We maintain isotope equipment in soil and plant laboratories, and build the machines that we place there. The laboratories still draw water out of their samples on hand-tended glass lines cooled with liquid nitrogen, which many sites can no longer get. We need a floor-standing automatic cryogenic vacuum extractor: a cabinet that warms wet samples under vacuum and freezes all their vapour into collection tubes for the analyser. Any water lost or held back on the way falsifies the result.

One technician loads it standing up, with bare bench space beside the samples for a rack. Hot, very cold and evacuated parts must be covered during a run. Spills and condensate must leave through a hose, never reach live parts. One of our fitters must be able to service it on site with hand tools. No cooling fluid may burn. It stands in a room at 20 to 25 °C and up to 50% humidity.

| Target | Value |
|---|---|
| Samples per batch | 14, up to 3 g of water each, within 3 h |
| Sample heating | to 130 °C |
| Collection | at -80 °C or colder |
| Glass in use | vials 20 x 100 mm, tubes 20 x 150 mm |
| Supply | 230 V, 16 A socket, 2.1 kW |
| Footprint, cover open or shut, panel facing front | 1,000 x 1,050 mm |
| Height with everything open | 1,850 mm |
| Mass | 180 kg |
| Bench space | 300 x 500 mm, 850 to 1,100 mm high, 100 N |
| Effort at the cover | 25 N |
| Our touch panel | 312 x 208 x 24 mm, 1.2 kg, VESA 75; adjustable, stays put under a 10 N touch |
| Spill | 0.5 l |
| Safety | IEC 61010-1 |
| Volume | 40 a year |
| Build cost | 15,000 euros |

## Design

**What the water and the vacuum demand**

- A full batch holds 14 x 3 = 42 g of water. Freezing it from vapour takes about 2.9 kJ/g, so 122 kJ.
- A vial takes up about 0.15 W/K, so 0.15 x 130 = 20 W at most. Fourteen could boil off 280 W, far more than a small cold stage removes. The cold side therefore sets the pace.
- One bar on a 20 mm tube pushes it into its head with 0.1 x π/4 x 20² = 31 N.

**1. Reaching -80 °C without nitrogen**

A single R404A stage loses: that refrigerant boils at about -46 °C at one bar, so -80 °C means a deep suction vacuum. Stacked thermoelectric coolers would use up the whole 2.1 kW at this temperature difference. I choose a cascade. The upper stage is a bought R404A condensing unit of 420 W, because the cost aim rules out developing our own for 40 machines. The lower is an R508B compressor of 230 W. A plate exchanger joins them. Neither refrigerant burns.

The low stage should give about 70 W near -95 °C, an estimate to be tested. Then 122,000 / 70 is about half an hour of freezing, before heat leaks. The controller holds the heaters off while the cold block is warmer than -80 °C.

**2. Fourteen paths that lift out by hand**

One row at 42 mm pitch would be 13 x 42 + 33 = 579 mm wide over its nuts. With its cover it would leave too little of an 860 mm cabinet for the bench space. Two rows, 40 mm apart and staggered by half a pitch, fit blocks only 306 mm long, and their lines run side by side at 21 mm.

Flexible hoses would leave long cold walls where water stays behind. Instead, each channel is one rigid stainless bridge: vial head, transfer line, trap head and suction line, brazed together under a handle. It drops into both blocks and plugs into an O-ring on the manifold. It rises 135 mm to clear its collar.

**3. Sealing plain glass without tools**

Each head has a gland 24.2 mm wide, in which a 20 x 2 O-ring lies free, so the glass slides in. An M28 x 1.5 nut drives a brass ring, which wedges the O-ring between a 45° cone and the glass.

**4. A warm way from vial to trap**

The transfer lines, of 4 mm bore, lie in grooves of an aluminium saddle kept at 100 °C. Its two 30 W heaters run on 24 V, so no mains lead enters the wet area. A guard with 9 mm slots covers it.

**5. Wet on the left, live on the right**

Samples sit in a stainless well at the left; the electrical plate lies under the bench at the right. Twenty-eight silicone collars stand 5 mm above the well's floor. Up to that height the floor holds about 0.75 l, so a 0.5 l spill finds the drain before it finds a pocket. The manifold's fifteen sockets pass through 12.5 mm holes in that floor, where a bare head would let water creep down into the cabinet. An O-ring of 1.5 mm cord therefore lies under each head, in a groove 1.15 mm deep that squeezes it by 23%. A second tray, with a 3° fall, catches condensate under the cold casing. Both drain at the rear.

The cold block has about 50 mm of closed-cell foam or more all round, inside a sealed aluminium casing. The hot block has about 25 mm of mineral felt.

**6. A cover one hand can lift**

A cover hinged at its right would sweep the bench and the panel; one hinged at its left would stand about 190 mm out past the cabinet's side, beyond the width allowed. The hood hinges at the rear. Open, its back reaches 109 mm behind the cabinet, which the depth limit allows. Its aluminium frame and polycarbonate window should weigh about 5 kg: 5 x 9.81 x 0.38 = 18.6 N m when shut. Two 100 N gas springs act there on a 36 mm lever and take 7.1 N m. At the handle, 0.78 m out, (18.6 - 7.1) / 0.78 = 15 N remain. Fully open, the lever is 61 mm, so closing starts at about 12.2 / 0.78 = 16 N. A pin in an arc slot stops the hood at 75°.

**7. A panel that stays where it is put**

The panel stands on a short post behind the bench, with swivel, elbow and tilt. Panel and arm put about 1.5 x 9.81 x 0.25 = 3.7 N m on the elbow; its friction is set to 8 N m. Disc springs pull the swivel down with 1,280 N onto flanges 24 mm across, which keeps it seated up to 1,280 x 0.012 = 15 N m. A stop lets the panel turn only 10° toward the hood. The cable runs inside.

**8. A cabinet without tooling**

At 40 a year, pressed or moulded skins never repay their dies. The frame is welded from 30 x 30 mm steel tube; the skins are 1.2 mm steel, laser cut, bent and powder coated. One trim band serves as plinth and waist. The front and side panels hang on pegs, each with two hidden screws.

Spread over the deck's 361 x 616 mm opening, 100 N stresses the 1.5 mm steel pan under it to about 0.54 x 0.00045 x 361² / 1.5² = 14 MPa. Set on a 40 mm spot in the middle, it makes about 4.1 x 3 x 100 / (2π x 1.5²) = 87 MPa; DC01 yields at 140 MPa or more.

**How the pieces are made**

- Frame: sawn tube and laser-cut plates, welded and coated together.
- Skins, deck, hood, casings, trays: laser cut and bent; the hood's rims are rolled, and its window is draped hot over a form.
- Well: 304 sheet, welded, then passivated.
- Blocks, saddle, manifold: sawn from 6061 flat bar, then milled.
- Heads, nuts, rings, manifold sockets, spindle, hinge pins: turned.
- Hangers and handle: sawn bar and tube.
- Post joints: milled 6061. Post and arm: sawn extrusion.
- Lines and refrigerant pipes: bent tube, brazed.
- Felt and foam: cut from sheet.

**What is bought**

Pump (two-stage, 4 m³/h, 370 W), condensing unit, low-stage compressor, exchanger, fifteen cartridge valves, main valve, gauge, heaters, probes, gas springs, controller and control gear.

**Cables and hoses**

Mains enters through an inlet and a 16 A, 30 mA breaker on a fixed rear panel, then passes the main switch and filter. Heater leads run in glass sleeving. The deck's leads have service loops. Neither drain hose rises on its way.

**Order of assembly**

1. Weld and coat the frame; fit the feet.
2. Lower in the well; fit the drip tray and hang the cold unit.
3. Mount both refrigeration stages; braze and lag their pipes.
4. Hang the hot unit and manifold; fit the pump and vacuum line.
5. Fit the electrical plate.
6. Fit waist, panels, lower skin, plinth, inlet panel and rear cover.
7. Slide the deck under its cleats and screw it down.
8. Plug in the channels and pin the hood.

For service, the rear cover comes right off for the pump, and the rear panel for valves and gauge. The electrical bay needs five deck screws removed and the deck lifted with its panel.

**Check against the brief**

| Target | Verdict |
|---|---|
| 14 samples in 3 h | 14 places met; time to be tested, as soil gives up its last water slowly |
| 130 °C | to be tested; four 200 W heaters |
| -80 °C | not met before the heaters' control is put right, then to be tested; about -95 °C expected in the evaporator. At 70 W each tube passes 5 W and, at 0.34 W/K, stands 15 K above its block. A block at -80 °C is then too warm, and even one at -95 °C leaves no margin, so a colder release point for the heaters and gentler heating have to be worked out; freezing then takes longer |
| Glass | fits at its nominal 20 mm: pockets 21.5 and 20.5 mm, heads 20.3 mm. What is the largest diameter of the glass in use? Above 20.3 mm the heads must be bored wider, above 20.5 mm the cold pockets too, and above 20.6 mm the nuts and their rings |
| Supply | within 2,100 W by ratings: 800 + 370 + 420 + 230 + 150 = 1,970 W, plus about 20 W lost in the 24 V supply. Only 5% is left, so the draw in a run is to be measured; if too high, the controller must throttle the heaters. Starting currents to be tested |
| Footprint | met: 890 x 916 mm of 1,000 x 1,050, from the handle to the open hood's rear edge |
| Height | met: about 1,650 mm of 1,850, hood open |
| Mass | to be weighed: budget 137 kg, but the pieces add up to about 157 kg, of 180 kg allowed |
| Bench | met: 360 x 615 mm for 300 x 500, at 976 mm, between 850 and 1,100; 100 N carried |
| Loading | laid out for standing: the channels' handles reach 903 mm high, about 405 mm behind the front; lifting at that reach to be tried |
| Cover effort | 15 to 16 N by calculation; to be tested |
| Panel | fits VESA 75; hold under 10 N to be tested |
| Spill | not met: the well holds about 0.75 l below the collars' tops, and each socket is sealed in its floor, but the bench lies above the live bay. Before release, the bench needs a watertight top with a rim and its own drain hose, led down behind the cabinet and not through the bay; then to be tested with 0.5 l on either side. On the deck's 430 x 752 mm, 0.5 l lies only 1.5 mm deep and would hardly run off a level top. So a fall under a level stand for the rack has to be worked out, with a seal round the panel's post and a hose that lets the deck be lifted |
| Room humidity | lagging sized for a 14 °C dew point; to be tested |
| No burning fluid | met for both refrigerants |
| IEC 61010-1 | not met before spill and hood are put right; then to be tested |
| Volume | made from sheet, bar and tube on general machines; the shop hours for 40 a year have to be worked out |
| Cost | not costed: a priced parts list has to be set against the 15,000 euros; served by the bought condensing unit, untooled sheet metal and the shared band |

Weak spots I accept: a very wet batch warms the cold block and pauses the heating. Both refrigerants have a high warming potential. The well's floor is flat, so a last film must be wiped up; around the drain that means unscrewing the saddle's guard, once the saddle is cold. May the technician do that, or must the floor slope to its drain, with blocks and manifold hung anew? The heads and the lines' ends outside the saddle are not heated, so whether they hold back water is to be tested; if they do, they need heating too. The hood has no lock; a sensor only reports that it is shut. This one I do not accept: before release it needs a lock that holds it from the start of a run until the channels are vented, even if the power fails. To be worked out are a bolt and keeper that withstand a hard pull at the handle, a signal that the bolt is home, and a way to vent the channels and open the hood when the power stays off. The model still lacks this lock and the bench's watertight top with its rim and drain hose. A leak in the brazed refrigerant circuits needs more than hand tools. May a refrigeration engineer be called in for that? There is no separate emergency stop; the main switch cuts everything but the inlet, the breaker and their leads. Lifted channels need a rack from the laboratory.

design.py (build123d, millimetres) builds the pieces and their assembly, and ends with product, the parts list, where each made piece names the folder of its shop programs. Its other words: bodies: what moves as one, the first standing still; joins: how the copies of a body hold; joints: a tree, each at 0 in the pose drawn; stops: copies that meet at the end of a range; loops: pins that close a linkage; cables: drawn only; order: each copy with the way it comes from, and how far; show: about six seconds of the product at work; carries: the load of its use; yearly: how many are made in a year; spec: the ratings, loads, sizes and flows of such a product; drives: what moves each axis. Part 1 of 5:

FILE: design.py
"""Automatic cryogenic vacuum extractor for soil and plant water, 14 channels."""

import math

from build123d import *


# Cabinet: x to the right, y from the front face to the rear, z up from the floor
WIDTH, DEPTH, CORNER = 860, 760, 20
SKIN, SHEET, PLATE, LUG = 1.2, 1.5, 2, 3
BAND = 50  # height of plinth and waist
BASE_Z, SHELF_Z, TOP_Z, DECK_Z = 92, 474, 852, 976  # upper faces
FLANGE, SCREW_LINE = 34, 22  # the skins' flanges and their screws, from the outline
FLANGE_END, RETURN = 45, 38  # where flanges end and rear returns reach, from a corner
LOWER_H = SHELF_Z - PLATE - BAND - BASE_Z - 1
UPPER_H = TOP_Z - PLATE - SHELF_Z
CORNER_LEG = 32
FRONT_PROUD, SIDE_PROUD = 10, 15
FRONT_W, SIDE_W = WIDTH - 2 * CORNER_LEG - 2, DEPTH - 2 * CORNER_LEG - 2
SLOT_L, SLOT_W, SLOT_LEAN = 26, 5, 60
FRONT_VENT_AT, FRONT_VENTS = (163, 651), (16, 38.5, 20, 5)  # middle (x, z); pitches and counts
SIDE_VENT_Z, SIDE_VENTS = 664, (20, 37, 31, 9)
REAR_VENT_X, REAR_VENTS = 190, (20, 37, 15, 6)
SKIN_SCREW_X, SKIN_SCREW_Y = 340, 250  # from the middle of a face
PANEL_H, TOP_FLANGE, PEG_HOLE = UPPER_H - 3, 30, 10.6  # front and side panels hang clear of the shelf, over two pegs
FRONT_TOP_XS, PANEL_LUG_X = (-SKIN_SCREW_X, -45), 350  # the front panel's screws, both under the hood; the rear panel's lugs
COVER_SCREWS = (WIDTH - 2 * RETURN + 18, 240)
SWITCH_AT, SWITCH_POCKET = (142, 160), (100, 60, 10)  # (y, z); length, height, depth
SWITCH_CUT = (60, 34)
FAN_AT, FAN_SIDE, FAN_T, FAN_HOLES, FAN_BORE = (622, 257), 120, 25, 105, 116
INLET_X, INLET_PANEL, INLET_FOOT, INLET_STUDS = 300, (130, 36, 250), 20, (150, 18)  # a fixed panel behind the rear cover: width, depth, height
INLET_AT, INLET_CUT, INLET_HOLES, INLET_PINS = (INLET_X, 150), (33, 25), 42, [(-6.5, -4), (0, 4), (6.5, -4)]  # IEC 60320 C20
BREAKER_AT, BREAKER_WINDOW, BREAKER_DEPTH, BREAKER_STUDS = (INLET_X, 290), (37, 46), 66, 82  # (x, z) in the inlet panel
COVER_WINDOW, COVER_WINDOW_Z, COVER_NOTCH = (100, 200), 222, 180  # the rear cover's room for the inlet panel
FOOT_Y, FOOT_D, FOOT_H = 88, 50, 38

# Frame
TUBE, TUBE_WALL, FOOT_RAIL_WALL, TUBE_R, FRAME_INSET = 30, 1.2, 1.5, 3, 40
POST_X, POST_Y = WIDTH / 2 - FRAME_INSET - TUBE / 2, FRAME_INSET + TUBE / 2
VENT_HOLE, STEM_HOLE, WELD_NUT = 4, 12.5, (17, 8, 1.15)  # DIN 929 M10: across flats, height, and the collar that centres it in the hole
FRAME_Z = BASE_Z - PLATE - TUBE
BASE_RAILS, SHELF_RAILS, TOP_RAILS = (POST_Y, DEPTH / 2, DEPTH - POST_Y), (POST_Y, 335, 615), (POST_Y, DEPTH - POST_Y)
MIDDLE_RAIL_X = 20
BAY_WINDOW = (45, 352, 85, 688)  # under the electrical plate
GROMMET_D, SENSOR_GROMMET_D, HOSE_GROMMET_D = 40, 20, 24
MAINS_WAY, SIGNAL_WAY, HEATER_WAY, VALVE_WAY, SENSOR_WAY = (260, 660), (100, 660), (190, 300), (100, 300), (-95, 672)  # grommets
SHELF_WAYS, BAY_WAYS = [MAINS_WAY, SIGNAL_WAY], [MAINS_WAY, SIGNAL_WAY, HEATER_WAY, VALVE_WAY]
SHELF_WINDOWS = [(-169, 162, 370, 168), (-52, 286, 136, 52), (-169, 475, 370, 234), (175, 195, 218, 234), (175, 475, 218, 234), (10, 678, 110, 76)]  # middle, width, depth
INTAKE_Y, INTAKE_SLOT, INTAKE_SLOTS = 217, (126, 8), (13, 134, 53, 2)  # middle; length and width; pitches and counts
BASE_EARTHS, SKIN_EARTH, WELL_EARTH, LUG_REACH = [(330, 650), (345, 560)], (413, 560), (40, 260), 21  # earth studs (x, y)
INLET_EARTH, DECK_EARTH = (255, 190), (350, 930)  # (x, z)

# Deck
TOP_INSET = 3
DECK_X0, DECK_X1 = -8, 422
DECK_X, DECK_W, DECK_H = (DECK_X0 + DECK_X1) / 2, DECK_X1 - DECK_X0, DECK_Z - TOP_Z
DECK_Y0, DECK_Y1 = TOP_INSET + PLATE, DEPTH - TOP_INSET
DECK_Y, DECK_D = (DECK_Y0 + DECK_Y1) / 2, DECK_Y1 - DECK_Y0
MAT_W, MAT_D, MAT_Y = 360, 615, 345
MAT_HOLE = (MAT_W + 1, MAT_D + 1)
DECK_SEAM, DECK_SEAM_X, DECK_SEAM_END = 1.5, 175, 7  # three seams cross the front border; they stop short of the bend
FILTER_T, GRILLE, GRILLE_SLOTS = SHEET, (116, 108), (9, 47, 11, 2)  # the slots' pitches and counts
DECK_FOOT, DECK_SCREW_X, DECK_SCREW_YS = 20, DECK_X0 - 13, (130, 380, 630)
DECK_LUG_XS, DECK_LUG_Z, DECK_LUG_T = (60, 390), 20, 4
DECK_RETURN, RETURN_NOTCH, CLEAT_YS = 14, (8, 16), (30, 380, 700)  # the right wall's return slides under three cleats
CLEAT, CLEAT_REACH, CLEAT_PLAY, CLEAT_LEAD = (10, 14), 9, 0.6, 3  # a cleat's foot and height; its nose over the return
FASCIA_STUDS = [(x, z) for x in (-190, 60) for z in (-35, 35)]
STRIPE_CORNER, STRIPE_LEAN = (DECK_W / 2 - 11, 5 - DECK_H / 2), 43  # air slots of the electrical bay
STRIPES = ((0, 44), (57, 70), (81, 94))  # measured along the lower edge

# Hood
HOOD_X, HOOD_W, HOOD_Z, CHEEK_T = -220, 416, TOP_Z + 3, 2.5
HOOD_IN = HOOD_W / 2 - CHEEK_T  # inner face of a cheek
ARCH_R, CROWN_Z, RIM_W, RIM_T, WINDOW_T, WINDOW_LAP = 1460, 1049, 33, 4, 4, 15
ARCH_CENTRE, ARCH_IN = (DEPTH / 2, CROWN_Z - ARCH_R), ARCH_R - RIM_T
KNEE_Z, BROW_LEAN, BROW_L, LIP_W, LIP_T, LIP_SLOT = 970, 15, 28.25, 27, RIM_T, (42, 4)  # the lip is of the rims' sheet
HANDLE_D, HANDLE_L, HANDLE_PITCH, HANDLE_Z = 12, 304, 224, 918
HANDLE_POST_D, HANDLE_POST_WALL, HANDLE_POST_L, HANDLE_SEAT = 8, 1.5, 39, 1.5
HOOD_FLANGE, HOOD_BACK_Z, HOOD_BACK_Y = 20, TOP_Z + 10, DEPTH - TOP_INSET
CHEEK_STUDS = [(TOP_INSET + 12, 880), (TOP_INSET + 12, 924), (HOOD_BACK_Y - 12, 936), (HOOD_BACK_Y - 12, 964)]
PIVOT, HOOD_OPEN, STOP_R, SENSOR_R, SENSOR_LAP = (742, 872), 75, 45, 40, 2
HINGE_LUG_X, HINGE_LUG_T = 160, 10  # inner face; the left lug stands over a post, the right one over a rail
SPAR_X, SPAR_T, SPAR_Z, SPAR_H, QUADRANT_R = HINGE_LUG_X + HINGE_LUG_T + 1.5, 4, 950, 30, 48
STRUT_FOOT_R, STRUT_HEAD_R, STRUT_ANGLE = 67, 223, 23  # the gas spring's balls about the pivot
STRUT_L, STRUT_STROKE, STRUT_RISE = 245, 90, 9  # gas spring 6/15
PIN_D, PIN_SHANK, PIN_L, PIN_HEAD, PIN_THREAD, PIN_RELIEF = 8, 7.96, 17, (13, 5), 10, (8.6, 1.5)  # M10 x 1
HINGE_BUSH_D, SEAL_T, HANDLE_TAP, HANDLE_PAD = 10, 4.5, 5.6, (44, 5)

# Screen post
POST_AT = (214, 700)
FOOT_PLATE, SWIVEL_BLOCK, FOOT_SCREWS = (100, 60, 9), (72, 44, 12), (52, 30)  # four M6 on a circle of 60
FOOT_PLATE_R, SWIVEL_R = 6, (8, 3)  # corners; the block's corners and top edge
ARM_W, ARM_D, ARM_WALL = 45, 20, 2
ELBOW_Z, ARM_L, ARM_LEAN, SCREEN_LEAN = 1123, 192, 30, 24
PLUG_W, PLUG_D, PLUG_L, SETBACK = ARM_W - 2 * ARM_WALL - 0.2, ARM_D - 2 * ARM_WALL - 0.2, 20, 8
FORK_GAP, TONGUE_W, TONGUE_GAP, CABLE_WAY, PLUG_SCREWS = 30.8, 28.8, 12, 9, 26
PLUG_TAP, PIVOT_D, PIVOT_BORE, LOCK_X = 8, 6, 6.1, (TONGUE_W + TONGUE_GAP) / 4  # a set screw in each ear locks its pivot screw
CAP_D, CAP_T = 22, 4.2
CAP_FLOOR, CAP_RECESS, CAP_HOLE, THRUST_T, SPRING_H = 1.6, 11, 6.2, 1, 1.75
SPINDLE_D, SPINDLE_THREAD, SWIVEL_STOP_R = 16, 12, 16
SWIVEL_RANGE = (-10, 90)  # the left stop keeps the screen out of the hood's way at any elbow and tilt
SWIVEL_SPRING, SWIVEL_SHIM = (16.3, 31.5, 0.8, 1.2), (16, 22, 1)  # two DIN 2093 C 31.5, nested, each pressed from 1.85 to 1.2 with 640 N; DIN 988
SWIVEL_BOSS, SWIVEL_BUSH_L, SWIVEL_LEAD = (28, 30), 12, 0.5  # the foot plate reaches through the deck, and has a bush at each end
JOURNAL_D, SWIVEL_BUSH_D, SPINDLE_BORE, SPINDLE_TAP, SPINDLE_HEAD, SPINDLE_RELIEF = 15.94, 18, 7, 15, (32, 4), (10.4, 2)
SPANNER_HOLES, STOP_DOWEL, STOP_HOLE, STOP_GROOVE = (3, 2, 10.5), (6, 12), 8.5, (6.2, 4.5)
BACKING = (200, 96, 5)  # under the deck
SCREEN_W, SCREEN_H, SCREEN_T, GLASS_W, GLASS_H = 312, 208, 24, 287, 181
VESA, VESA_DROP, BRACKET_H = 75, 27, 12  # VESA 75
SWIVEL_Z = DECK_Z + FOOT_PLATE[2] + 1
POST_Z = SWIVEL_Z + SWIVEL_BLOCK[2]
POST_L = ELBOW_Z - SETBACK - POST_Z
FOLD = (-math.degrees(0.1 / (PLUG_D / 2)), 2 * math.degrees(math.atan(SETBACK / (ARM_D / 2))))  # a knuckle's stops

# Well and channels
WELL_W, WELL_Y0, WELL_Y1, WELL_Z = 340, 100, 632, 812
WELL_Y, WELL_D, WELL_UNDER = (WELL_Y0 + WELL_Y1) / 2, WELL_Y1 - WELL_Y0, WELL_Z - SKIN
WELL_RIM, WELL_SIDE_RIM, RIM_SCREW_X, RIM_SCREW_Y = 20, 12, 120, 12
WELL_SCREWS = [(s * RIM_SCREW_X, y) for y in (WELL_Y0 - RIM_SCREW_Y, WELL_Y1 + RIM_SCREW_Y) for s in (-1, 1)]
COLLAR_HOLE, COLLAR_D, COLLAR_H, LID_HOLE = 25, 32, 5, 29  # a collar keeps water and room air out of each pocket
PITCH, ROW_GAP, PER_ROW = 42, 40, 7
CHANNELS = [((k - (PER_ROW - 1) / 2 + side / 4) * PITCH, side * ROW_GAP / 2) for side in (-1, 1) for k in range(PER_ROW)]
VENT_PORT = (CHANNELS[PER_ROW - 1][0] + PITCH, -ROW_GAP / 2)
HOT_Y, SADDLE_Y, COLD_Y, MANIFOLD_Y = 170, 260, 400, 570
GLASS_D, GLASS_WALL, VIAL_L, TRAP_L = 20, 1.2, 100, 150
POCKET_D, TRAP_POCKET_D, POCKET_LEAD = 21.5, 20.5, 1.5  # a vial takes 0.15 W/K, 20 W at most; its trap gives off 0.34 W/K, 27 W to a block at -80 C
HEAD_D, HEAD_H, HEAD_THREAD, HEAD_PITCH, HEAD_THREAD_L = 30, 23, 28, 1.5, 11
HEAD_ROOT, NUT_RELIEF_D = 25.8, 28.4
GLAND_D, GLAND_H, GLAND_LEAD, HEAD_BORE, HEAD_BORE_H, CHAMBER_D, CHAMBER_H = 24.2, 2.8, 0.3, 20.3, 12, 18, 15
GLAND_END = GLAND_H + (GLAND_D - HEAD_BORE) / 2  # the gland ends in a cone of 45 degrees
NUT_D, NUT_H, NUT_FLOOR, NUT_HOLE, NUT_LEAD, RELIEF = 33, 12, 2, 20.6, 0.5, 3
RING_D, RING_H, TAKE_UP, GLASS_CORD, GLASS_SQUEEZE = 24, 3, 1, 2, 0.15  # the pressure ring; the nut's travel that is left when the O-ring is squeezed
LINE_D, LINE_WALL, LINE_R, LINE_Z, SOCKET_D, SOCKET_H = 6, 1, 12, 45, 6.1, 5
OUTLET_OFFSET, DIP, SPIGOT = 8, 105, 22
GRIP_Y, GRIP_L, GRIP_H, GRIP_WINDOW = 235, 110, 38, (56, 22)  # a channel's handle stands between its weight and its seals' drag
BLOCK_L, BLOCK_W, HOT_H, COLD_H, HOT_POCKET, COLD_POCKET = 306, 75, 75, 97, 57, 78
LAYER, CASING_T, CASING_TOP = 25, 1, 808  # insulation comes in layers
HOT_Z = WELL_UNDER - LAYER - HOT_H
CASING_RIM, TAIL_HOLE, GASKET, GASKET_WINDOW, GASKET_GAP = 8, 24, (WELL_W, 224, 3), (304, 204, 25), 2  # the cold casing is closed, and sealed to the well
COLD_TOP = WELL_UNDER - GASKET_GAP - CASING_T
COLD_Z = COLD_TOP - 2 * LAYER - COLD_H
HOT_BOX, COLD_BOX = (BLOCK_L + 2 * LAYER, BLOCK_W + 2 * LAYER), (BLOCK_L + 4 * LAYER, BLOCK_W + 6 * LAYER)
HOT_FLOOR, COLD_FLOOR = HOT_Z - LAYER - CASING_T, COLD_Z - LUG - 3 * LAYER - CASING_T
BLOCK_POSTS = [(x, y) for x in (-63, 63) for y in (-31, 31)]
SPACER_D, SPACER_BORE, POST_TAP, LAYER_HOLE = 12, 6, 13, 18
HEATER_BORE_L, PROBE_THREAD, PROBE_WELL = 60.2, 10, 30
HEATER_D, HEATER_L, HEATER_XS, RETAINER_X, HOT_PROBE_X = 10, 60, (-126, -42, 42, 126), 84, -24
HOT_SLOT, THERMOSTAT_X, BLOCK_EARTH_X, EARTH_TAP, BARREL_X = (290, 24), 12, 23, 10, 9
COIL_D, COIL_WALL, COIL_R, COIL_Y, COIL_IN, COIL_OUT, COIL_TAIL = 7.94, 0.8, 16, 22, 138, 88, 180  # 5/16 inch tube
HANGER_D, HANGER_TAP, HOT_HANGERS, COLD_HANGERS = 10, 11, (320, 110), (320, 180)  # both casings hang from the well's floor; pitches
HOT_HANGER_L, COLD_HANGER_L = (WELL_UNDER - floor - CASING_T for floor in (HOT_FLOOR, COLD_FLOOR))
SADDLE_W, SADDLE_H, SADDLE_HEATER_X, SADDLE_BORE_Z, SADDLE_POST_X, SADDLE_THERMOSTAT_X = 80, 25, 84, 8, 126, 42
SADDLE_LIFT = LAYER + COLLAR_H
GUARD_Y, GUARD_SIZE, GUARD_WALLS, GUARD_LIFT, GUARD_SLOT = 278, (330, 134), (34, 61), 8, (9, 20)  # its slots are too narrow for a finger
MANIFOLD_L, MANIFOLD_W, MANIFOLD_H, GALLERY_Z, GALLERY = 336, 79, 44, 14.5, (324, 6, 10)
GALLERY_COVER_H, COVER_T = 40, 15
MANIFOLD_SCREWS = [(x, 0) for x in (-147, -63, 63, 147)]
GALLERY_SCREWS = [(x, z) for x in (-147, -63, 63, 147) for z in (5, 26)]
OUTLET_X, GAUGE_X, PASSAGE_D, GALLERY_TAP, ADAPTER_TAP = -105, 21, 5, 11.5, 9.5
SEAL_LINE, SEAL_GROOVE, SEAL_CORD = (328, 10), (2, 1.15), 1.5  # the gallery's O-ring: its middle line, its groove, its cord
DRAIN_AT, WELL_GROMMET = (-152, SADDLE_Y), (332, WELL_Z + 18)
DRAIN_SPIGOT, DRAIN_HOSE, DRAIN_FALL = (10, 1, 25), (13, 2, 35), (527, 515)  # diameter, wall, length or bend radius; the well's hose under the drip tray
DRAIN_WAYS, DRAIN_Z, DRAIN_THREAD = [(x, 700) for x in (-315, HOOD_X)], 442, 14  # well and tray drain down through the shelf, and out at the rear of the waist
TRAY_Y, TRAY_Z, TRAY_SIZE, TRAY_T, TRAY_GUTTER, TRAY_FALL = 445, 542, (432, 340, 24), 1, 40, 3  # the drip tray's floor falls 3 degrees to its gutter
TRAY_LEG, TRAY_FOOT, TRAY_STUDS = 170, 20, (140, 364)  # the studs' pitches

# Cascade and pump
UNIT_AT, UNIT_HOLES, UNIT_SIDE, UNIT_HUB_Z = (175, 260), (270, 340), 137, 130
UNIT_SIZE, BAFFLE_XS, BAFFLE_Y, BAFFLE_WINDOW = (300, 400, 240), (-10, 355), 58, (206, 208)
DUCT_SEAL, CONDENSER_SEAL = (15, PANEL_H - 8, 10), (236, 228, 15)  # foam, squeezed by a third
COMPRESSOR_AT, COMPRESSOR_HOLES = (-80, 480), (180, 120)
SEPARATOR_AT, EXCHANGER_AT, TANK_AT = (70, 520), (170, 520), (290, 470)
PORT_Y, LAP = 580, 8  # where the lower ports end; length of a brazed lap
SUCTION_PORT, DISCHARGE_PORT, CHARGE_PORT = (HOOD_X + COIL_OUT, 240), (-30, 240), (-80, 190)  # (x, z)
SEPARATOR_IN, SEPARATOR_OUT, OIL_PORT, TANK_PORT = (70, 210), (70, 260), (70, 115), (290, 270)
TANK_ACCESS, SEPARATOR_ACCESS = (290, 190), (70, 235)  # service valves on the low stage's two sides
DISCHARGE_LOOP = [(-30, 290), (-110, 290), (-110, 350), (20, 350), (20, 150), (70, 150)]  # takes up the compressor's shake, and cools the gas
TEE_AT, TEE_ARM, TANK_RUN_Z, OIL_RUN_X = (CHARGE_PORT[0], 260), 14, 335, 20
LOW_IN, LOW_OUT, HIGH_IN, HIGH_OUT = (145, 300), (145, 140), (195, 140), (195, 300)
DRIER_D, DRIER_L, REDUCER_L, REDUCER = 19, 80, 20, (10, 8, 2, 3.1)  # its diameters: outside, socket, passage, socket
GAS_Y, TANK_Y, SUCTION_Y, CAPILLARY_Y = 615, 635, 665, 700  # the planes in which the pipes run
QUARTER, SUCTION = (6.35, 0.8, 15), (9.52, 0.7, 28)  # tubes: diameter, wall, bend radius
HIGH_CAPILLARY, LOW_CAPILLARY = (3, 1.1, 25), (3, 1.2, 25)  # the high stage lifts 270 W at -30 C, the low one gives it 230 W at most
LOW_LAGGING, HIGH_LAGGING = 19, 13  # walls; in a room at 25 C their skins stay above a dew point of 14 C
SUCTION_BORE, CAPILLARY_BORE, JACKET, SHELL_Y = SUCTION[0] + 0.1, 6, (96, 70), 552  # the lagging's bores; the exchanger's jacket; the low stage compressor's shell at its suction stub
PUMP_AT, PUMP_FEET, PUMP_MOUNT, PUMP_INLET = (-272, 530), (140, 220), 20, (120, 190)
KF_D, KF_RIM, KF_TAPER, KF_NECK, KF_RECESS, KF_GAP, KF_SEAL = 30, 3, 15, 20, (17.2, 2.5), 3.9, (18, 5)  # ISO 2861 KF16
CLAMP_SLIT, CLAMP_EAR, CLAMP_SCREWS = 2, 9, 47
ADAPTER_L, VALVE_ARM, GUARD_TRAP_H = 20, 40, 90

# Electrical bay
BAY_PLATE, BAY_Z = (20, 395, 45, 715), TOP_Z + LUG
BAY_STUDS = [(x, y) for x in (32, 383) for y in (60, 700)]
RAIL_X, RAIL_YS, RAIL_L, RAIL_H = 200, (400, 530), 300, 7.5  # EN 60715 top-hat rail 35
SUPPLY_AT, SUPPLY_HOLES = (290, 175), (77, 117)
RELAY_ATS, RELAY_HOLES = [(255, 305), (315, 305)], 47.6
FILTER_AT, FILTER_HOLES = (180, 630), 74
BOARD_AT, BOARD, BOARD_R, BOARD_LIFT = (140, 200), (160, 100, 1.6), 2, 10
BOARD_HOLES = [(x, y) for x in (-75, 0, 75) for y in (-45, 45)]
VALVE_PLUGS, POWER_PLUG, BUS_PLUG = [((k - 7.5) * 9, 34) for k in range(16)], (58, -34), (-58, -34)
CONTACTOR_XS, TERMINALS_X, EARTHS_X, CONTROLLER_X, MODULE_X, POLE_PITCH = (150, 190, 230, 270), 90, 312, 130, 230, 6.2

UP, DOWN = (Align.CENTER, Align.CENTER, Align.MIN), (Align.CENTER, Align.CENTER, Align.MAX)
EX, EY, EZ = Vector(1, 0, 0), Vector(0, 1, 0), Vector(0, 0, 1)


# ---------------------------------------------------------------- features


def aim(at, way, x=None):
    """A place whose z points along way."""
    return Plane(at, x_dir=x, z_dir=way).location


def grid(pitches, middle=(0, 0)):
    return [(middle[0] + i * pitches[0] / 2, middle[1] + j * pitches[1] / 2) for i in (-1, 1) for j in (-1, 1)]


def at_z(points, z):
    return [(x, y, z) for x, y in points]


def shifted(points, by):
    return [(x + by[0], y + by[1]) for x, y in points]


def polar(centre, radius, degrees):
    return centre[0] + radius * math.cos(math.radians(degrees)), centre[1] + radius * math.sin(math.radians(degrees))


def rod(d, length, places, way=EZ, mode=Mode.ADD):
    with Locations(*[aim(p, way) for p in places]):
        Cylinder(d / 2, length, align=UP, mode=mode)


def bore(d, depth, places, way=EZ):
    rod(d, depth, places, way, Mode.SUBTRACT)


def tapped(d, pitch, depth, places, way=EZ):
    """A blind thread, drilled three pitches deeper."""
    bore(d, depth, places, way)
    bore(d - pitch, depth + 3 * pitch, places, way)


def lead_in(d, wide, places, way=EZ):
    """A 60 degree countersink at the mouth of a bore."""
    with Locations(*[aim(p, way) for p in places]):
        Cone(d / 2 + wide, d / 2, wide / math.tan(math.radians(30)), align=UP, mode=Mode.SUBTRACT)


def block(xs, ys, zs, mode=Mode.ADD):
    with Locations([tuple((a + b) / 2 for a, b in (xs, ys, zs))]):
        Box(*(abs(b - a) for a, b in (xs, ys, zs)), mode=mode)


def slab(w, d, r, z0, z1, middle=(0, 0), mode=Mode.ADD):
    with BuildSketch(Plane((*middle, z0))) as outline:
        RectangleRounded(w, d, r)
    extrude(outline.sketch, amount=z1 - z0, mode=mode)


def turned(*profile):
    """A body of revolution about z from its (radius, z) outline."""
    with BuildSketch(Plane.XZ) as half:
        Polygon(*profile, align=None)
    revolve(half.sketch, Axis.Z)


def hexagon(across, z0, z1, mode=Mode.ADD):
    with BuildSketch(Plane.XY.offset(z0)) as outline:
        RegularPolygon(across / 2, 6, major_radius=False)
    extrude(outline.sketch, amount=z1 - z0, mode=mode)


def bent(points, t, r=None, plane=Plane.XY):
    """Section of sheet t thick that lies left of the line through points, with inner radius r."""
    line = [Vector(*p) for p in points]
    lefts = [EZ.cross((b - a).normalized()) for a, b in zip(line, line[1:])]
    mitres = [lefts[0], *((a + b) / (1 + a.dot(b)) for a, b in zip(lefts, lefts[1:])), lefts[-1]]
    other = [p + m * t for p, m in zip(line, mitres)]
    with BuildSketch(plane) as section:
        with BuildLine():
            Polyline(*line, *other[::-1], close=True)
        make_face()
        for k in range(1, len(line) - 1):
            outer, inner = (line[k], other[k]) if lefts[k - 1].cross(lefts[k]).Z > 0 else (other[k], line[k])
            fillet(section.vertices().sort_by_distance(outer)[0], (r or t) + t)
            fillet(section.vertices().sort_by_distance(inner)[0], r or t)
    return section.sketch


def flange(middle, length, out, fold, high, t, rim=0):
    """A flange on an edge. middle: on the corner of the outer faces; out: from the face to that edge; rim: a second, outward fold."""
    plane = Plane(middle, x_dir=out, z_dir=out.cross(fold))
    line = [(-2 * t - 0.5, 0), (0, 0), *([(0, high), (rim, high)] if rim else [(0, high)])]
    extrude(bent(line, t, plane=plane), amount=length / 2, dir=plane.z_dir, both=True)


def inset_flange(middle, length, out, fold, high, t):
    """A flange on part of an edge, with a relief at each end."""
    with Locations(aim(middle, fold, out)):
        Box(4 * t, length + 3 * t, 2 * t + 0.2, mode=Mode.SUBTRACT)
    along = out.cross(fold) * (length + 1.5 * t) / 2
    with Locations(aim(Vector(middle) + along, fold, out), aim(Vector(middle) - along, fold, out)):
        Box(6 * t, 1.5 * t, 2 * t + 0.2, mode=Mode.SUBTRACT)
    flange(middle, length, out, fold, high, t)


def tray(w, d, t, ends, sides, fold=EZ, rims=(0, 0)):
    """A face on z = 0 with flanges on its ends (at x) and sides (at y)."""
    block((2 * t - w / 2, w / 2 - 2 * t), (2 * t - d / 2, d / 2 - 2 * t), (0, t * fold.Z))
    for s in (-1, 1):
        flange((s * w / 2, 0, 0), d - 4 * t, EX * s, fold, ends, t, rims[0])
        flange((0, s * d / 2, 0), w - 4 * t, EY * s, fold, sides, t, rims[1])


def vent_field(w, h, middle, field):
    """A face w by h less a field of slanted slots."""
    with BuildSketch() as slot:
        SlotOverall(SLOT_L, SLOT_W, rotation=SLOT_LEAN)
    rim = slot.face().outer_wire()
    return Face(Wire.make_rect(w, h), [rim.moved(Pos(*middle) * place) for place in GridLocations(*field).local_locations])


def pipe(points, size):
    d, wall, radius = size
    with BuildLine() as path:
        FilletPolyline(*points, radius=radius)
    with BuildSketch(Plane(path.line @ 0, z_dir=path.line % 0)) as section:
        Circle(d / 2)
        if wall:
            Circle(d / 2 - wall, mode=Mode.SUBTRACT)
    sweep(section.sketch, path=path.line)


# ---------------------------------------------------------------- skin

FRONT_SCREWS = [(s * SKIN_SCREW_X, SCREW_LINE) for s in (-1, 1)]
SIDE_SCREWS = [(s * (WIDTH / 2 - SCREW_LINE), DEPTH / 2 + k * SKIN_SCREW_Y) for s in (-1, 1) for k in (-1, 1)]
REAR_SCREWS = [(s * SKIN_SCREW_X, DEPTH - SCREW_LINE) for s in (-1, 1)]
PANEL_SCREWS = FRONT_SCREWS + SIDE_SCREWS
SKIN_SCREWS = PANEL_SCREWS + REAR_SCREWS
TOP_SCREWS = [(x, SCREW_LINE) for x in FRONT_TOP_XS] + SIDE_SCREWS


def wrap(high, folds):
    """Front and both sides in one sheet with round corners; folds: (z, way) of its rows of flanges."""
    w = WIDTH / 2
    extrude(bent([(RETURN - w, DEPTH), (-w, DEPTH), (-w, 0), (w, 0), (w, DEPTH), (w - RETURN, DEPTH)], SKIN, CORNER - SKIN), amount=high, dir=EZ)
    for z, out in folds:
        inset_flange((0, 0, z), WIDTH - 2 * FLANGE_END, out, EY, FLANGE, SKIN)
        for s in (-1, 1):
            inset_flange((s * w, DEPTH / 2, z), DEPTH - 2 * FLANGE_END, out, EX * -s, FLANGE, SKIN)


def make_band():
    with BuildPart() as band:
        wrap(BAND, [(BAND, EZ)])
        bore(6.6, BAND, at_z(PANEL_SCREWS, 0))
    return band.part


def band_strip():
    """Closes a band at the rear"""
    extrude(bent([(DEPTH, 0), (DEPTH, BAND), (DEPTH - FLANGE, BAND)], SKIN, plane=Plane.YZ), amount=WIDTH / 2 - RETURN - 0.5, both=True)
    bore(5.5, BAND, at_z(REAR_SCREWS, 0))


def make_band_strip():
    with BuildPart() as strip:
        band_strip()
    return strip.part


def make_drain_strip():
    with BuildPart() as strip:
        band_strip()
        bore(DRAIN_THREAD + 0.4, SKIN, [(x, DEPTH, DRAIN_Z - SHELF_Z + PLATE + BAND) for x, _ in DRAIN_WAYS], -EY)
    return strip.part


def make_lower_skin():
    side = WIDTH / 2
    switch, fan = (SWITCH_AT[0], SWITCH_AT[1] - BASE_Z), (FAN_AT[0], FAN_AT[1] - BASE_Z)
    with BuildPart() as skin:
        wrap(LOWER_H, [(0, -EZ), (LOWER_H, EZ)])
        bore(6.4, SKIN, at_z(PANEL_SCREWS, 0))  # clinch nuts
        bore(5, SKIN, [(*SKIN_EARTH, 0)])
        bore(5.4, SKIN, [(x, DEPTH, z) for x, z in grid(COVER_SCREWS, (0, LOWER_H / 2))], -EY)
        with BuildSketch(Plane.YZ.offset(side)):
            with Locations(switch):
                RectangleRounded(SWITCH_POCKET[0] - 2 * SKIN, SWITCH_POCKET[1] - 2 * SKIN, 2)
            with Locations(fan):
                Circle(FAN_BORE / 2)
                with GridLocations(FAN_HOLES, FAN_HOLES, 2, 2):
                    Circle(2.25)
        extrude(amount=-SKIN, mode=Mode.SUBTRACT)
    return skin.part


def make_switch_pocket():
    with BuildPart() as pocket:
        tray(*SWITCH_POCKET[:2], SKIN, SWITCH_POCKET[2], SWITCH_POCKET[2])
        Box(*SWITCH_CUT, 3 * SKIN, mode=Mode.SUBTRACT)
    return pocket.part


COVER_Z = BASE_Z + LOWER_H / 2
COVER_W, COVER_H = COVER_SCREWS[0] + 16, LOWER_H - 6


def make_rear_cover():
    with BuildPart() as cover:  # seen from the rear; it carries no wiring, and comes right off for the pump's service
        Box(COVER_W, COVER_H, SKIN, align=DOWN)
        for s, notch in ((-1, COVER_NOTCH), (1, 0)):
            inset_flange((notch / 2, s * COVER_H / 2, 0), WIDTH - 2 * FLANGE_END - notch, EY * s, -EZ, 12, SKIN)
        bore(4.5, SKIN, at_z(grid(COVER_SCREWS), 0), -EZ)
        slab(*COVER_WINDOW, 6, -SKIN, 0, (-INLET_X, COVER_WINDOW_Z - COVER_Z), Mode.SUBTRACT)
        grille = REAR_VENTS[0] * REAR_VENTS[2] + 10, REAR_VENTS[1] * REAR_VENTS[3]
        with Locations((REAR_VENT_X, 0)):
            Box(*grille, SKIN, align=DOWN, mode=Mode.SUBTRACT)
        extrude(vent_field(*grille, (0, 0), REAR_VENTS).moved(Pos(REAR_VENT_X, 0)), amount=SKIN, dir=-EZ)
    return cover.part


INLET_FEET = grid(INLET_STUDS, (0, -INLET_PANEL[1] / 2 - 2))


def make_inlet_panel():
    (w, d, h), t = INLET_PANEL, SKIN
    with BuildPart() as mains:  # stands on the base, with inlet, breaker and the first earth stud
        extrude(Pos(0, 0, 2 * t) * bent([(w / 2, -d), (w / 2, 0), (-w / 2, 0), (-w / 2, -d)], t), amount=h - 2 * t, dir=EZ)
        for s in (-1, 1):
            flange((s * (w / 2 - t), -d / 2 - 2, 0), d - 4, -EZ, EX * s, INLET_FOOT, t)
        bore(4.5, t, at_z(INLET_FEET, 0))
        with BuildSketch(Plane((0, 0, -BASE_Z), x_dir=EX, z_dir=-EY)):
            for (_, z), cut, r, pitch, hole in ((INLET_AT, INLET_CUT, 1.5, INLET_HOLES, 3.4), (BREAKER_AT, BREAKER_WINDOW, 0.5, BREAKER_STUDS, 4)):
                with Locations((0, z)):
                    RectangleRounded(*cut, r)
                    with GridLocations(pitch, 1, 2, 1):
                        Circle(hole / 2)
            with Locations((INLET_EARTH[0] - INLET_X, INLET_EARTH[1])):
                Circle(2.5)
        extrude(amount=t, mode=Mode.SUBTRACT)
    return mains.part


def panel(w, proud, screws, pegs, middle, field):
    """An upper panel, seen from outside. With its two screws out it tilts forward and lifts off its pegs."""
    for s, deep, hole, xs in ((1, TOP_FLANGE, 6.4, screws), (-1, FLANGE, PEG_HOLE, (-pegs, pegs))):
        flange((s * w / 2, 0, 0), PANEL_H - 4 * SKIN, EX * s, -EZ, proud + 12, SKIN)
        flange((0, s * PANEL_H / 2, 0), w - 4 * SKIN, EY * s, -EZ, proud + deep, SKIN)
        bore(hole, SKIN, [(x, s * PANEL_H / 2, -proud - SCREW_LINE) for x in xs], EY * -s)
    extrude(vent_field(w - 4 * SKIN, PANEL_H - 4 * SKIN, middle, field), amount=SKIN, dir=-EZ)


PANEL_Z, REAR_PANEL_Z = TOP_Z - PLATE - PANEL_H / 2, SHELF_Z + UPPER_H / 2


def make_front_panel():
    with BuildPart() as front:
        panel(FRONT_W, FRONT_PROUD, FRONT_TOP_XS, SKIN_SCREW_X, (FRONT_VENT_AT[0], FRONT_VENT_AT[1] - PANEL_Z), FRONT_VENTS)
    return front.part


def make_side_panel():
    with BuildPart() as side:
        panel(SIDE_W, SIDE_PROUD, (-SKIN_SCREW_Y, SKIN_SCREW_Y), SKIN_SCREW_Y, (0, SIDE_VENT_Z - PANEL_Z), SIDE_VENTS)
    return side.part


REAR_PANEL_SCREWS = (2 * PANEL_LUG_X, UPPER_H - 2 * DECK_LUG_Z)


def make_rear_panel():
    high = UPPER_H - 2
    with BuildPart() as rear:  # comes off from behind, for the valves, the gauge and the high stage's service valves
        extrude(vent_field(FRONT_W - 4 * SKIN, high, (-REAR_VENT_X, 0), REAR_VENTS), amount=SKIN, dir=-EZ)
        for s in (-1, 1):
            flange((s * FRONT_W / 2, 0, 0), high, EX * s, -EZ, 12, SKIN)
            inset_flange((0, s * high / 2, 0), 2 * PANEL_LUG_X - 50, EY * s, -EZ, 12, SKIN)
        bore(5, SKIN, at_z(grid(REAR_PANEL_SCREWS), 0), -EZ)
    return rear.part


def make_corner_cover():
    with BuildPart() as cover:
        extrude(bent([(0, CORNER_LEG), (0, 0), (CORNER_LEG, 0)], SKIN, CORNER - SKIN), amount=UPPER_H, dir=EZ)
    return cover.part


# ---------------------------------------------------------------- deck

POST_ON_DECK = (POST_AT[0] - DECK_X, POST_AT[1] - DECK_Y)


def post_holes(middle, t):
    bore(34, t, [(*middle, 0)], -EZ)
    bore(6.6, t, at_z(grid(FOOT_SCREWS, middle), 0), -EZ)


def make_deck():
    w, d, t = DECK_W / 2, DECK_D / 2, SHEET
    with BuildPart() as deck:
        block((2 * t - w, w - 2 * t), (2 * t - d, d - 2 * t), (0, -t))
        flange((w, 0, 0), DECK_D - 4 * t, EX, -EZ, DECK_H, t, -DECK_RETURN)
        for _, y in SIDE_SCREWS[2:]:  # the return clears the side panel's screws
            slab(2 * RETURN_NOTCH[0], RETURN_NOTCH[1], 3, -DECK_H, t - DECK_H, (w - DECK_RETURN - 1, y - DECK_Y), Mode.SUBTRACT)
        flange((-w, 0, 0), DECK_D - 4 * t, -EX, -EZ, DECK_H - t, t, DECK_FOOT)
        for s in (-1, 1):
            flange((0, s * d, 0), DECK_W - 4 * t, EY * s, -EZ, DECK_H, t)
        slab(*MAT_HOLE, DECK_SEAM, -t, 0, (0, MAT_Y - DECK_Y), Mode.SUBTRACT)
        with BuildSketch():
            side, start = (MAT_HOLE[0] - DECK_SEAM) / 2, DECK_SEAM_END - d
            with Locations([(x, start + MAT_D / 4) for x in (-side, DECK_SEAM_X - DECK_X, side)]):
                SlotOverall(MAT_D / 2, DECK_SEAM, rotation=90)
        extrude(amount=-t, mode=Mode.SUBTRACT)
        post_holes(POST_ON_DECK, t)
        bore(4.5, t, [(DECK_SCREW_X - DECK_X, y - DECK_Y, -DECK_H) for y in DECK_SCREW_YS])
        bore(4.5, t, [(x - DECK_X, d, DECK_LUG_Z - DECK_H) for x in DECK_LUG_XS], -EY)
        bore(5, t, [(DECK_EARTH[0] - DECK_X, d, DECK_EARTH[1] - DECK_Z)], -EY)
        bore(6, t, [(x, -d, z - DECK_H / 2) for x, z in FASCIA_STUDS], EY)
        block((w - 112, w - 7), (-d, t - d), (-DECK_H, 101 - DECK_H), Mode.SUBTRACT)  # room for the air filter
        with BuildSketch(Plane((0, d, -DECK_H / 2), x_dir=EX, z_dir=-EY)):  # the bay's air outlet
            with GridLocations(20, 1, 12, 1):
                SlotOverall(2 * SLOT_L, SLOT_W, rotation=90)
        extrude(amount=t, mode=Mode.SUBTRACT)
    return deck.part


def make_deck_pan():
    with BuildPart() as pan:  # carries the mat
        slab(MAT_W + 30, DECK_D - 12, 6, -SHEET, 0)
        post_holes(POST_ON_DECK, SHEET)
    return pan.part


def make_post_backing():
    with BuildPart() as backing:  # spreads a knock on the screen
        slab(*BACKING[:2], 10, -BACKING[2], 0)
        post_holes((0, 0), BACKING[2])
    return backing.part


def make_mat():
    with BuildPart() as mat:
        slab(MAT_W, MAT_D, 2, 0, SHEET)
    return mat.part


def make_fascia():
    x, y = STRIPE_CORNER
    rise = math.tan(math.radians(STRIPE_LEAN))
    with BuildPart() as fascia:
        with BuildSketch():
            RectangleRounded(DECK_W, DECK_H, 1.5)
            for near, far in STRIPES:
                Polygon((x - far, y), (x - near, y), *([(x, y + near * rise)] if near else []), (x, y + far * rise), align=None, mode=Mode.SUBTRACT)
        extrude(amount=PLATE)
    return fascia.part


def make_air_filter():
    with BuildPart() as mat:
        slab(102, 95, 1, 0, FILTER_T)
    return mat.part


def make_filter_grille():
    with BuildPart() as grille:  # backs the filter, and keeps fingers out of the bay
        with BuildSketch():
            RectangleRounded(*GRILLE, 2)
            with GridLocations(*GRILLE_SLOTS):
                SlotOverall(GRILLE_SLOTS[1] - 4, SLOT_W, rotation=90, mode=Mode.SUBTRACT)
        extrude(amount=SKIN)
    return grille.part


def make_deck_cleat():
    (foot, high), throat, under = CLEAT, -CLEAT_PLAY, SHEET + CLEAT_PLAY
    with BuildPart() as cleat:  # x from the edge of the deck's return
        with BuildSketch() as outline:
            Polygon((-foot, 0), (throat, 0), (throat, under), (CLEAT_REACH - CLEAT_LEAD, under), (CLEAT_REACH, under + CLEAT_LEAD / 2), (CLEAT_REACH, high), (-foot, high), align=None)
            fillet(outline.vertices().group_by(Axis.Y)[-1], 4)
        extrude(amount=DECK_LUG_T / 2, both=True)
    return cleat.part


def make_deck_lug():
    with BuildPart() as lug:
        with BuildSketch() as outline:
            Rectangle(30, DECK_LUG_Z + 10, align=(Align.CENTER, Align.MIN))
            fillet(outline.vertices().group_by(Axis.Y)[-1], 5)
        extrude(amount=DECK_LUG_T)
        bore(4, DECK_LUG_T, [(0, DECK_LUG_Z, 0)])
    return lug.part


# ---------------------------------------------------------------- hood: x from its middle, y and z as in the cabinet

BROW_TOP = polar((TOP_INSET, KNEE_Z), BROW_L, 90 - BROW_LEAN)
STRUT_FOOT = polar(PIVOT, STRUT_FOOT_R, 180)
STRUT_HEAD = polar(PIVOT, STRUT_HEAD_R, 180 - STRUT_ANGLE)
SPAR_HEEL = HOOD_BACK_Y - SHEET - PIVOT[0]
STOP_PIN, SENSOR_AT = polar(PIVOT, STOP_R, 90), (PIVOT[0] - SENSOR_R, PIVOT[1] - SPAR_HEEL + SENSOR_LAP)  # the sensor loses the spar at 3 degrees
WINDOW_YS, WINDOW_W = (BROW_TOP[0] + LIP_T + 3, HOOD_BACK_Y - 3), HOOD_W - 2 * (RIM_W - WINDOW_LAP)


def arch(y, radius=ARCH_IN):
    return y, ARCH_CENTRE[1] + math.sqrt(radius**2 - (y - ARCH_CENTRE[0]) ** 2)


def arched(y0, y1, radius, t, width):
    """A strip of the arch from y0 to y1 on its inner face, with square ends."""
    a0, a1 = (math.degrees(math.acos((y - ARCH_CENTRE[0]) / radius)) for y in (y0, y1))
    with BuildSketch(Plane.YZ) as section:
        with BuildLine():
            inner, outer = CenterArc(ARCH_CENTRE, radius, a1, a0 - a1), CenterArc(ARCH_CENTRE, radius + t, a1, a0 - a1)
            Line(inner @ 0, outer @ 0)
            Line(inner @ 1, outer @ 1)
        make_face()
    extrude(section.sketch, amount=width / 2, both=True)


def make_hood_front():
    t, w = SHEET, HOOD_IN
    with BuildPart() as front:
        extrude(bent([BROW_TOP, (TOP_INSET, KNEE_Z), (TOP_INSET, HOOD_Z)], t, plane=Plane.YZ), amount=w, both=True)
        block((RIM_W - HOOD_W / 2, HOOD_W / 2 - RIM_W), (TOP_INSET, BROW_TOP[0] + 2 * t), (KNEE_Z - 0.5, BROW_TOP[1]), Mode.SUBTRACT)  # the lip lies sunk between the rims
        inset_flange((0, TOP_INSET, HOOD_Z), 2 * w - 2 * HOOD_FLANGE - 10, -EZ, EY, 14, t)
        for s in (-1, 1):
            inset_flange((s * w, TOP_INSET, (HOOD_Z + KNEE_Z) / 2), KNEE_Z - HOOD_Z - 20, EX * s, EY, HOOD_FLANGE, t)
            bore(4.5, t, [(s * w, y, z) for y, z in CHEEK_STUDS[:2]], EX * -s)
        bore(4.5, t, [(s * HANDLE_PITCH / 2, TOP_INSET, HANDLE_Z) for s in (-1, 1)], EY)
    return front.part


def make_hood_back():
    t, w, y, top = SHEET, HOOD_IN, HOOD_BACK_Y, arch(HOOD_BACK_Y)[1]
    with BuildPart() as back:
        block((-w, w), (y - t, y), (HOOD_BACK_Z, top))
        for s in (-1, 1):
            inset_flange((s * w, y, (CHEEK_STUDS[2][1] + CHEEK_STUDS[3][1]) / 2), 50, EX * s, -EY, HOOD_FLANGE, t)
            bore(4.5, t, [(s * w, *stud) for stud in CHEEK_STUDS[2:]], EX * -s)
            block((s * (HINGE_LUG_X - 2), s * (SPAR_X - 0.5)), (y - t, y), (HOOD_BACK_Z, PIVOT[1] + 13), Mode.SUBTRACT)
    return back.part


def make_hood_rim():
    with BuildPart() as rim:
        arched(BROW_TOP[0], HOOD_BACK_Y, ARCH_IN, RIM_T, RIM_W)
    return rim.part


def make_hood_window():
    with BuildPart() as window:  # bonded under the rims with elastic adhesive, 1 thick, which is not drawn
        arched(*WINDOW_YS, ARCH_IN - WINDOW_T, WINDOW_T, WINDOW_W)
    return window.part


def make_hood_lip():
    with BuildPart() as lip:  # its ends are masked, and bonded behind the brow with structural adhesive
        with BuildSketch():
            RectangleRounded(WINDOW_W, LIP_W, 1)
            SlotOverall(*LIP_SLOT, mode=Mode.SUBTRACT)
        extrude(amount=LIP_T)
    return lip.part


def make_hood_cheek():
    heel = HOOD_BACK_Y - PIVOT[0]
    with BuildPart() as cheek:
        with BuildSketch(Plane.YZ) as outline:
            with BuildLine():
                Polyline(arch(BROW_TOP[0]), (TOP_INSET, KNEE_Z), (TOP_INSET, HOOD_Z), (HOOD_BACK_Y, HOOD_Z), arch(HOOD_BACK_Y))
                ThreePointArc(arch(HOOD_BACK_Y), arch(DEPTH / 2), arch(BROW_TOP[0]))
            make_face()
            fillet(outline.vertices().sort_by_distance((HOOD_BACK_Y, HOOD_Z, 0))[0], heel)
        extrude(amount=CHEEK_T / 2, both=True)
        bore(4, CHEEK_T, [(-CHEEK_T / 2, y, z) for y, z in CHEEK_STUDS], EX)
    return cheek.part


def make_hood_spar():
    y0, y1, z = TOP_INSET + SHEET, HOOD_BACK_Y - SHEET, PIVOT[1]
    heel, low, high = SPAR_HEEL, SPAR_Z - SPAR_H / 2, SPAR_Z + SPAR_H / 2
    with BuildPart() as spar:
        with BuildSketch(Plane.YZ) as outline:
            Polygon((y0, low), (PIVOT[0] - 100, low), (PIVOT[0] - 60, z + 16), (PIVOT[0] - QUADRANT_R, z + 2), (PIVOT[0] - QUADRANT_R, z - heel), (y1, z - heel), (y1, high + 10), (STRUT_HEAD[0] - 30, high + 10), (y0, high), align=None)
            fillet(outline.vertices().sort_by_distance((y1, z - heel, 0))[0], heel)
            SlotArc(Edge.make_circle(STOP_R, Plane((*PIVOT, 0)), 90, 90 + HOOD_OPEN), PIN_D + 0.3, mode=Mode.SUBTRACT)
        extrude(amount=SPAR_T / 2, both=True)
        bore(HINGE_BUSH_D, SPAR_T, [(-SPAR_T / 2, *PIVOT)], EX)
        bore(6.5, SPAR_T, [(-SPAR_T / 2, *STRUT_HEAD)], EX)
        bore(13, SPAR_T, [(-SPAR_T / 2, *stud) for stud in CHEEK_STUDS[2:]], EX)  # for the socket spanner
    return spar.part


def make_hinge_lug():
    (y, z), t = PIVOT, HINGE_LUG_T
    with BuildPart() as lug:
        with BuildSketch(Plane.YZ) as outline:
            Polygon((y - 56, TOP_Z), (y + 12, TOP_Z), (y + 12, z + STOP_R + 12), (y - 10, z + STOP_R + 12), (y - 56, z - 2), align=None)
            fillet([v for v in outline.vertices() if v.Y > TOP_Z + 1], 8)
        extrude(amount=t / 2, both=True)
        bore(PIN_THREAD, t, [(-t / 2, *PIVOT), (-t / 2, *STOP_PIN)], EX)
        bore(8, t, [(-t / 2, *SENSOR_AT)], EX)
    return lug.part


def make_strut_lug():
    y, z = STRUT_FOOT
    with BuildPart() as lug:
        with BuildSketch(Plane.YZ) as outline:
            Polygon((y - 20, TOP_Z), (y + 16, TOP_Z), (y + 9, z + 10), (y - 9, z + 10), align=None)
            fillet(outline.vertices().group_by(Axis.Y)[-1], 6)
        extrude(amount=LUG / 2, both=True)
        bore(6.5, LUG, [(-LUG / 2, y, z)], EX)
    return lug.part


def make_hinge_pin():
    r, m, neck, t = PIN_SHANK / 2, PIN_THREAD / 2, PIN_RELIEF[0] / 2, HINGE_LUG_T
    with BuildPart() as pin:  # screws through the lug
        turned((0, 0), (neck, 0), (neck, PIN_RELIEF[1]), (m, PIN_RELIEF[1]), (m, t - m + neck), (neck, t), (r, t), (r, PIN_L - 0.6), (r - 0.6, PIN_L), (0, PIN_L))
        hexagon(PIN_HEAD[0], -PIN_HEAD[1], 0)
    return pin.part


def make_hood_seal():
    with BuildPart() as seal:
        slab(300, 5, 1, 0, SEAL_T)
    return seal.part


def make_handle_bar():
    seat = HANDLE_D / 2 - HANDLE_SEAT
    with BuildPart() as bar:
        rod(HANDLE_D, HANDLE_L, [(-HANDLE_L / 2, 0, 0)], EX)
        places = [(s * HANDLE_PITCH / 2, 0, seat) for s in (-1, 1)]
        bore(HANDLE_POST_D + 0.2, HANDLE_SEAT, places)
        tapped(4, 0.7, HANDLE_TAP, places, -EZ)
    return bar.part


def make_handle_pad():
    with BuildPart() as pad:  # stiffens the hood's front behind a post
        Cylinder(HANDLE_PAD[0] / 2, HANDLE_PAD[1], align=UP)
        bore(4.5, HANDLE_PAD[1], [(0, 0, 0)])
    return pad.part

def make_handle_post():
    with BuildPart() as post:
        Cylinder(HANDLE_POST_D / 2, HANDLE_POST_L, align=UP)
        Cylinder(HANDLE_POST_D / 2 - HANDLE_POST_WALL, HANDLE_POST_L, align=UP, mode=Mode.SUBTRACT)
    return post.part


# ---------------------------------------------------------------- screen post


def plug_screws(y, z):
    return [(s * PLUG_SCREWS / 2, y, z) for s in (-1, 1)]


def stop_groove():
    with BuildSketch() as groove:
        SlotArc(Edge.make_circle(SWIVEL_STOP_R, Plane.XY, 90 + SWIVEL_RANGE[0], 90 + SWIVEL_RANGE[1]), STOP_GROOVE[0])
    return groove.sketch


def make_foot_plate():
    w, d, h = FOOT_PLATE
    with BuildPart() as plate:
        slab(w, d, FOOT_PLATE_R, 0, h)
        rod(*SWIVEL_BOSS, [(0, 0, 0)], -EZ)
        bore(SWIVEL_BUSH_D, h + SWIVEL_BOSS[1], [(0, 0, h)], -EZ)
        lead_in(SWIVEL_BUSH_D, SWIVEL_LEAD, [(0, 0, h)], -EZ)
        lead_in(SWIVEL_BUSH_D, SWIVEL_LEAD, [(0, 0, -SWIVEL_BOSS[1])])
        bore(6, h, at_z(grid(FOOT_SCREWS), 0))
        extrude(Pos(0, 0, h) * stop_groove(), amount=STOP_GROOVE[1], dir=-EZ, mode=Mode.SUBTRACT)
    return plate.part


def make_swivel_block():
    w, d, h = SWIVEL_BLOCK
    with BuildPart() as swivel:
        slab(w, d, SWIVEL_R[0], 0, h)
        fillet(swivel.edges().group_by(Axis.Z)[-1], SWIVEL_R[1])
        block((-PLUG_W / 2, PLUG_W / 2), (-PLUG_D / 2, PLUG_D / 2), (h, h + PLUG_L))
        tapped(SPINDLE_THREAD, 1, SPINDLE_TAP, [(0, 0, 0)])
        bore(CABLE_WAY, h + PLUG_L, [(0, 0, 0)])
        bore(STOP_DOWEL[0], STOP_HOLE, [(0, SWIVEL_STOP_R, 0)])
        tapped(4, 0.7, PLUG_TAP, plug_screws(PLUG_D / 2, h + PLUG_L / 2), -EY)
    return swivel.part


BEARING_L = FOOT_PLATE[2] + SWIVEL_BOSS[1] + 2  # over the flanges of both bushes
SPINDLE_L = BEARING_L + SWIVEL_SHIM[2] + SWIVEL_SPRING[3] + SWIVEL_SPRING[2]


def make_swivel_spindle():
    r, m, way, head_r, neck = (d / 2 for d in (JOURNAL_D, SPINDLE_THREAD, SPINDLE_BORE, SPINDLE_HEAD[0], SPINDLE_RELIEF[0]))
    low, start, tip = -SPINDLE_HEAD[1], SPINDLE_L + SPINDLE_RELIEF[1], SPINDLE_L + SPINDLE_TAP - 1
    with BuildPart() as spindle:  # hollow for the cable
        turned((way, low), (head_r, low), (head_r, 0), (r, 0), (r, SPINDLE_L), (neck, SPINDLE_L), (neck, start), (m, start), (m, tip - m + neck), (neck, tip), (way, tip))
        bore(*SPANNER_HOLES[:2], [(s * SPANNER_HOLES[2], 0, low) for s in (-1, 1)])  # for a pin spanner
    return spindle.part


def make_swivel_spring():
    hole, across, t, high = SWIVEL_SPRING
    with BuildPart() as spring:  # as pressed
        turned((hole / 2, high - t), (across / 2 - 0.5, 0), (across / 2, 0), (across / 2, t), (hole / 2 + 0.5, high), (hole / 2, high))
    return spring.part


def arm_tube(length):
    slab(ARM_W, ARM_D, ARM_WALL, 0, length)
    Box(ARM_W - 2 * ARM_WALL, ARM_D - 2 * ARM_WALL, length, align=UP, mode=Mode.SUBTRACT)
    for z in (PLUG_L / 2, length - PLUG_L / 2):
        bore(4.5, ARM_WALL, plug_screws(ARM_D / 2, z), -EY)


def make_screen_post():
    with BuildPart() as post:
        arm_tube(POST_L)
    return post.part


def make_screen_arm():
    with BuildPart() as arm:
        arm_tube(ARM_L - 2 * SETBACK)
    return arm.part


def knuckle(w, d, ears, gap, pivot, heel=False):
    """A plug along -z with two ears round the x axis."""
    r = PLUG_D / 2
    block((-w / 2, w / 2), (-d / 2, d / 2), (-SETBACK - PLUG_L, -SETBACK))
    block((-ears / 2, ears / 2), (-r, r), (-SETBACK, 0))
    rod(PLUG_D, ears, [(-ears / 2, 0, 0)], EX)
    if heel:
        block((-ears / 2, ears / 2), (0, r), (0, r))
    block((-gap / 2, gap / 2), (-r, r), (-SETBACK, r), Mode.SUBTRACT)
    bore(pivot, ears, [(-ears / 2, 0, 0)], EX)
    bore(CABLE_WAY, PLUG_L, [(0, 0, -SETBACK)], -EZ)


def make_elbow_fork():
    with BuildPart() as fork:
        knuckle(PLUG_W, PLUG_D, PLUG_W, FORK_GAP, PIVOT_BORE)
        tapped(4, 0.7, PLUG_TAP, plug_screws(PLUG_D / 2, -SETBACK - PLUG_L / 2), -EY)
    return fork.part


def make_tilt_fork():
    with BuildPart() as fork:
        knuckle(ARM_W, ARM_D, PLUG_W, FORK_GAP, PIVOT_BORE)
        tapped(4, 0.7, PLUG_TAP, plug_screws(0, -SETBACK - PLUG_L))
    return fork.part


def make_tongue():
    with BuildPart() as tongue:
        knuckle(PLUG_W, PLUG_D, TONGUE_W, TONGUE_GAP, PIVOT_D, heel=True)
        bore(4, PLUG_D / 2, [(s * LOCK_X, 0, 0) for s in (-1, 1)], EY)
        tapped(4, 0.7, PLUG_TAP, plug_screws(PLUG_D / 2, -SETBACK - PLUG_L / 2), -EY)
    return tongue.part


def make_friction_cap():
    r, way, recess = CAP_D / 2, CAP_HOLE / 2, CAP_RECESS / 2
    with BuildPart() as cap:
        turned((way, 0), (r, 0), (r, CAP_T - 0.5), (r - 0.5, CAP_T), (recess, CAP_T), (recess, CAP_FLOOR), (way, CAP_FLOOR))
    return cap.part


def make_screen_bracket():
    crown, foot, h, t = 28, VESA / 2 + 8, BRACKET_H, SHEET
    with BuildPart() as bracket:
        extrude(bent([(-foot, h - t), (-crown, h - t), (-crown, 0), (crown, 0), (crown, h - t), (foot, h - t)], t, plane=Plane.XZ), amount=foot, both=True)
        bore(4.5, h, at_z(grid((VESA, VESA)), 0) + plug_screws(0, 0))
        bore(CABLE_WAY + 1, t, [(0, 0, 0)])
    return bracket.part


def make_screen_housing():
    with BuildPart() as housing:
        with BuildSketch(Plane((0, VESA_DROP, 0))):
            RectangleRounded(SCREEN_W, SCREEN_H, 7)
        extrude(amount=SCREEN_T)
        chamfer(housing.edges().group_by(Axis.Z)[0], 6)
        fillet(housing.edges().group_by(Axis.Z)[-1], 1.5)
        slab(GLASS_W + 2.4, GLASS_H + 2.4, 2.2, SCREEN_T - 4, SCREEN_T, (0, VESA_DROP), Mode.SUBTRACT)
        bore(4, 8, at_z(grid((VESA, VESA)), 0))
        bore(10, 6, [(0, 0, 0)])  # the socket
    return housing.part


def make_screen_glass():
    with BuildPart() as glass:
        slab(GLASS_W, GLASS_H, 1, SCREEN_T - 4, SCREEN_T - 1.5, (0, VESA_DROP))
    return glass.part


def make_foot():
    with BuildPart() as foot:
        turned((0, 0), (FOOT_D / 2 - 4, 0), (FOOT_D / 2, 16), (FOOT_D / 2, FOOT_H), (5, FOOT_H), (5, 78), (0, 78))
        fillet(foot.edges().group_by(Axis.Z)[0], 3)
    return foot.part


def make_fan_guard():
    side, t = FAN_SIDE + 6, 6
    with BuildPart() as guard:
        slab(side, side, 6, 0, t)
        fillet(guard.edges().group_by(Axis.Z)[-1], 1.5)
        with BuildSketch():
            for r in range(53, 10, -6):
                Circle(r + 3.5)
                Circle(r, mode=Mode.SUBTRACT)
            for angle in (0, 45, 90, 135):
                Rectangle(side, 3, rotation=angle, mode=Mode.SUBTRACT)
        extrude(amount=t, mode=Mode.SUBTRACT)
        bore(4.5, t, at_z(grid((FAN_HOLES, FAN_HOLES)), 0))
        bore(8.2, 3, at_z(grid((FAN_HOLES, FAN_HOLES)), t - 3))
    return guard.part
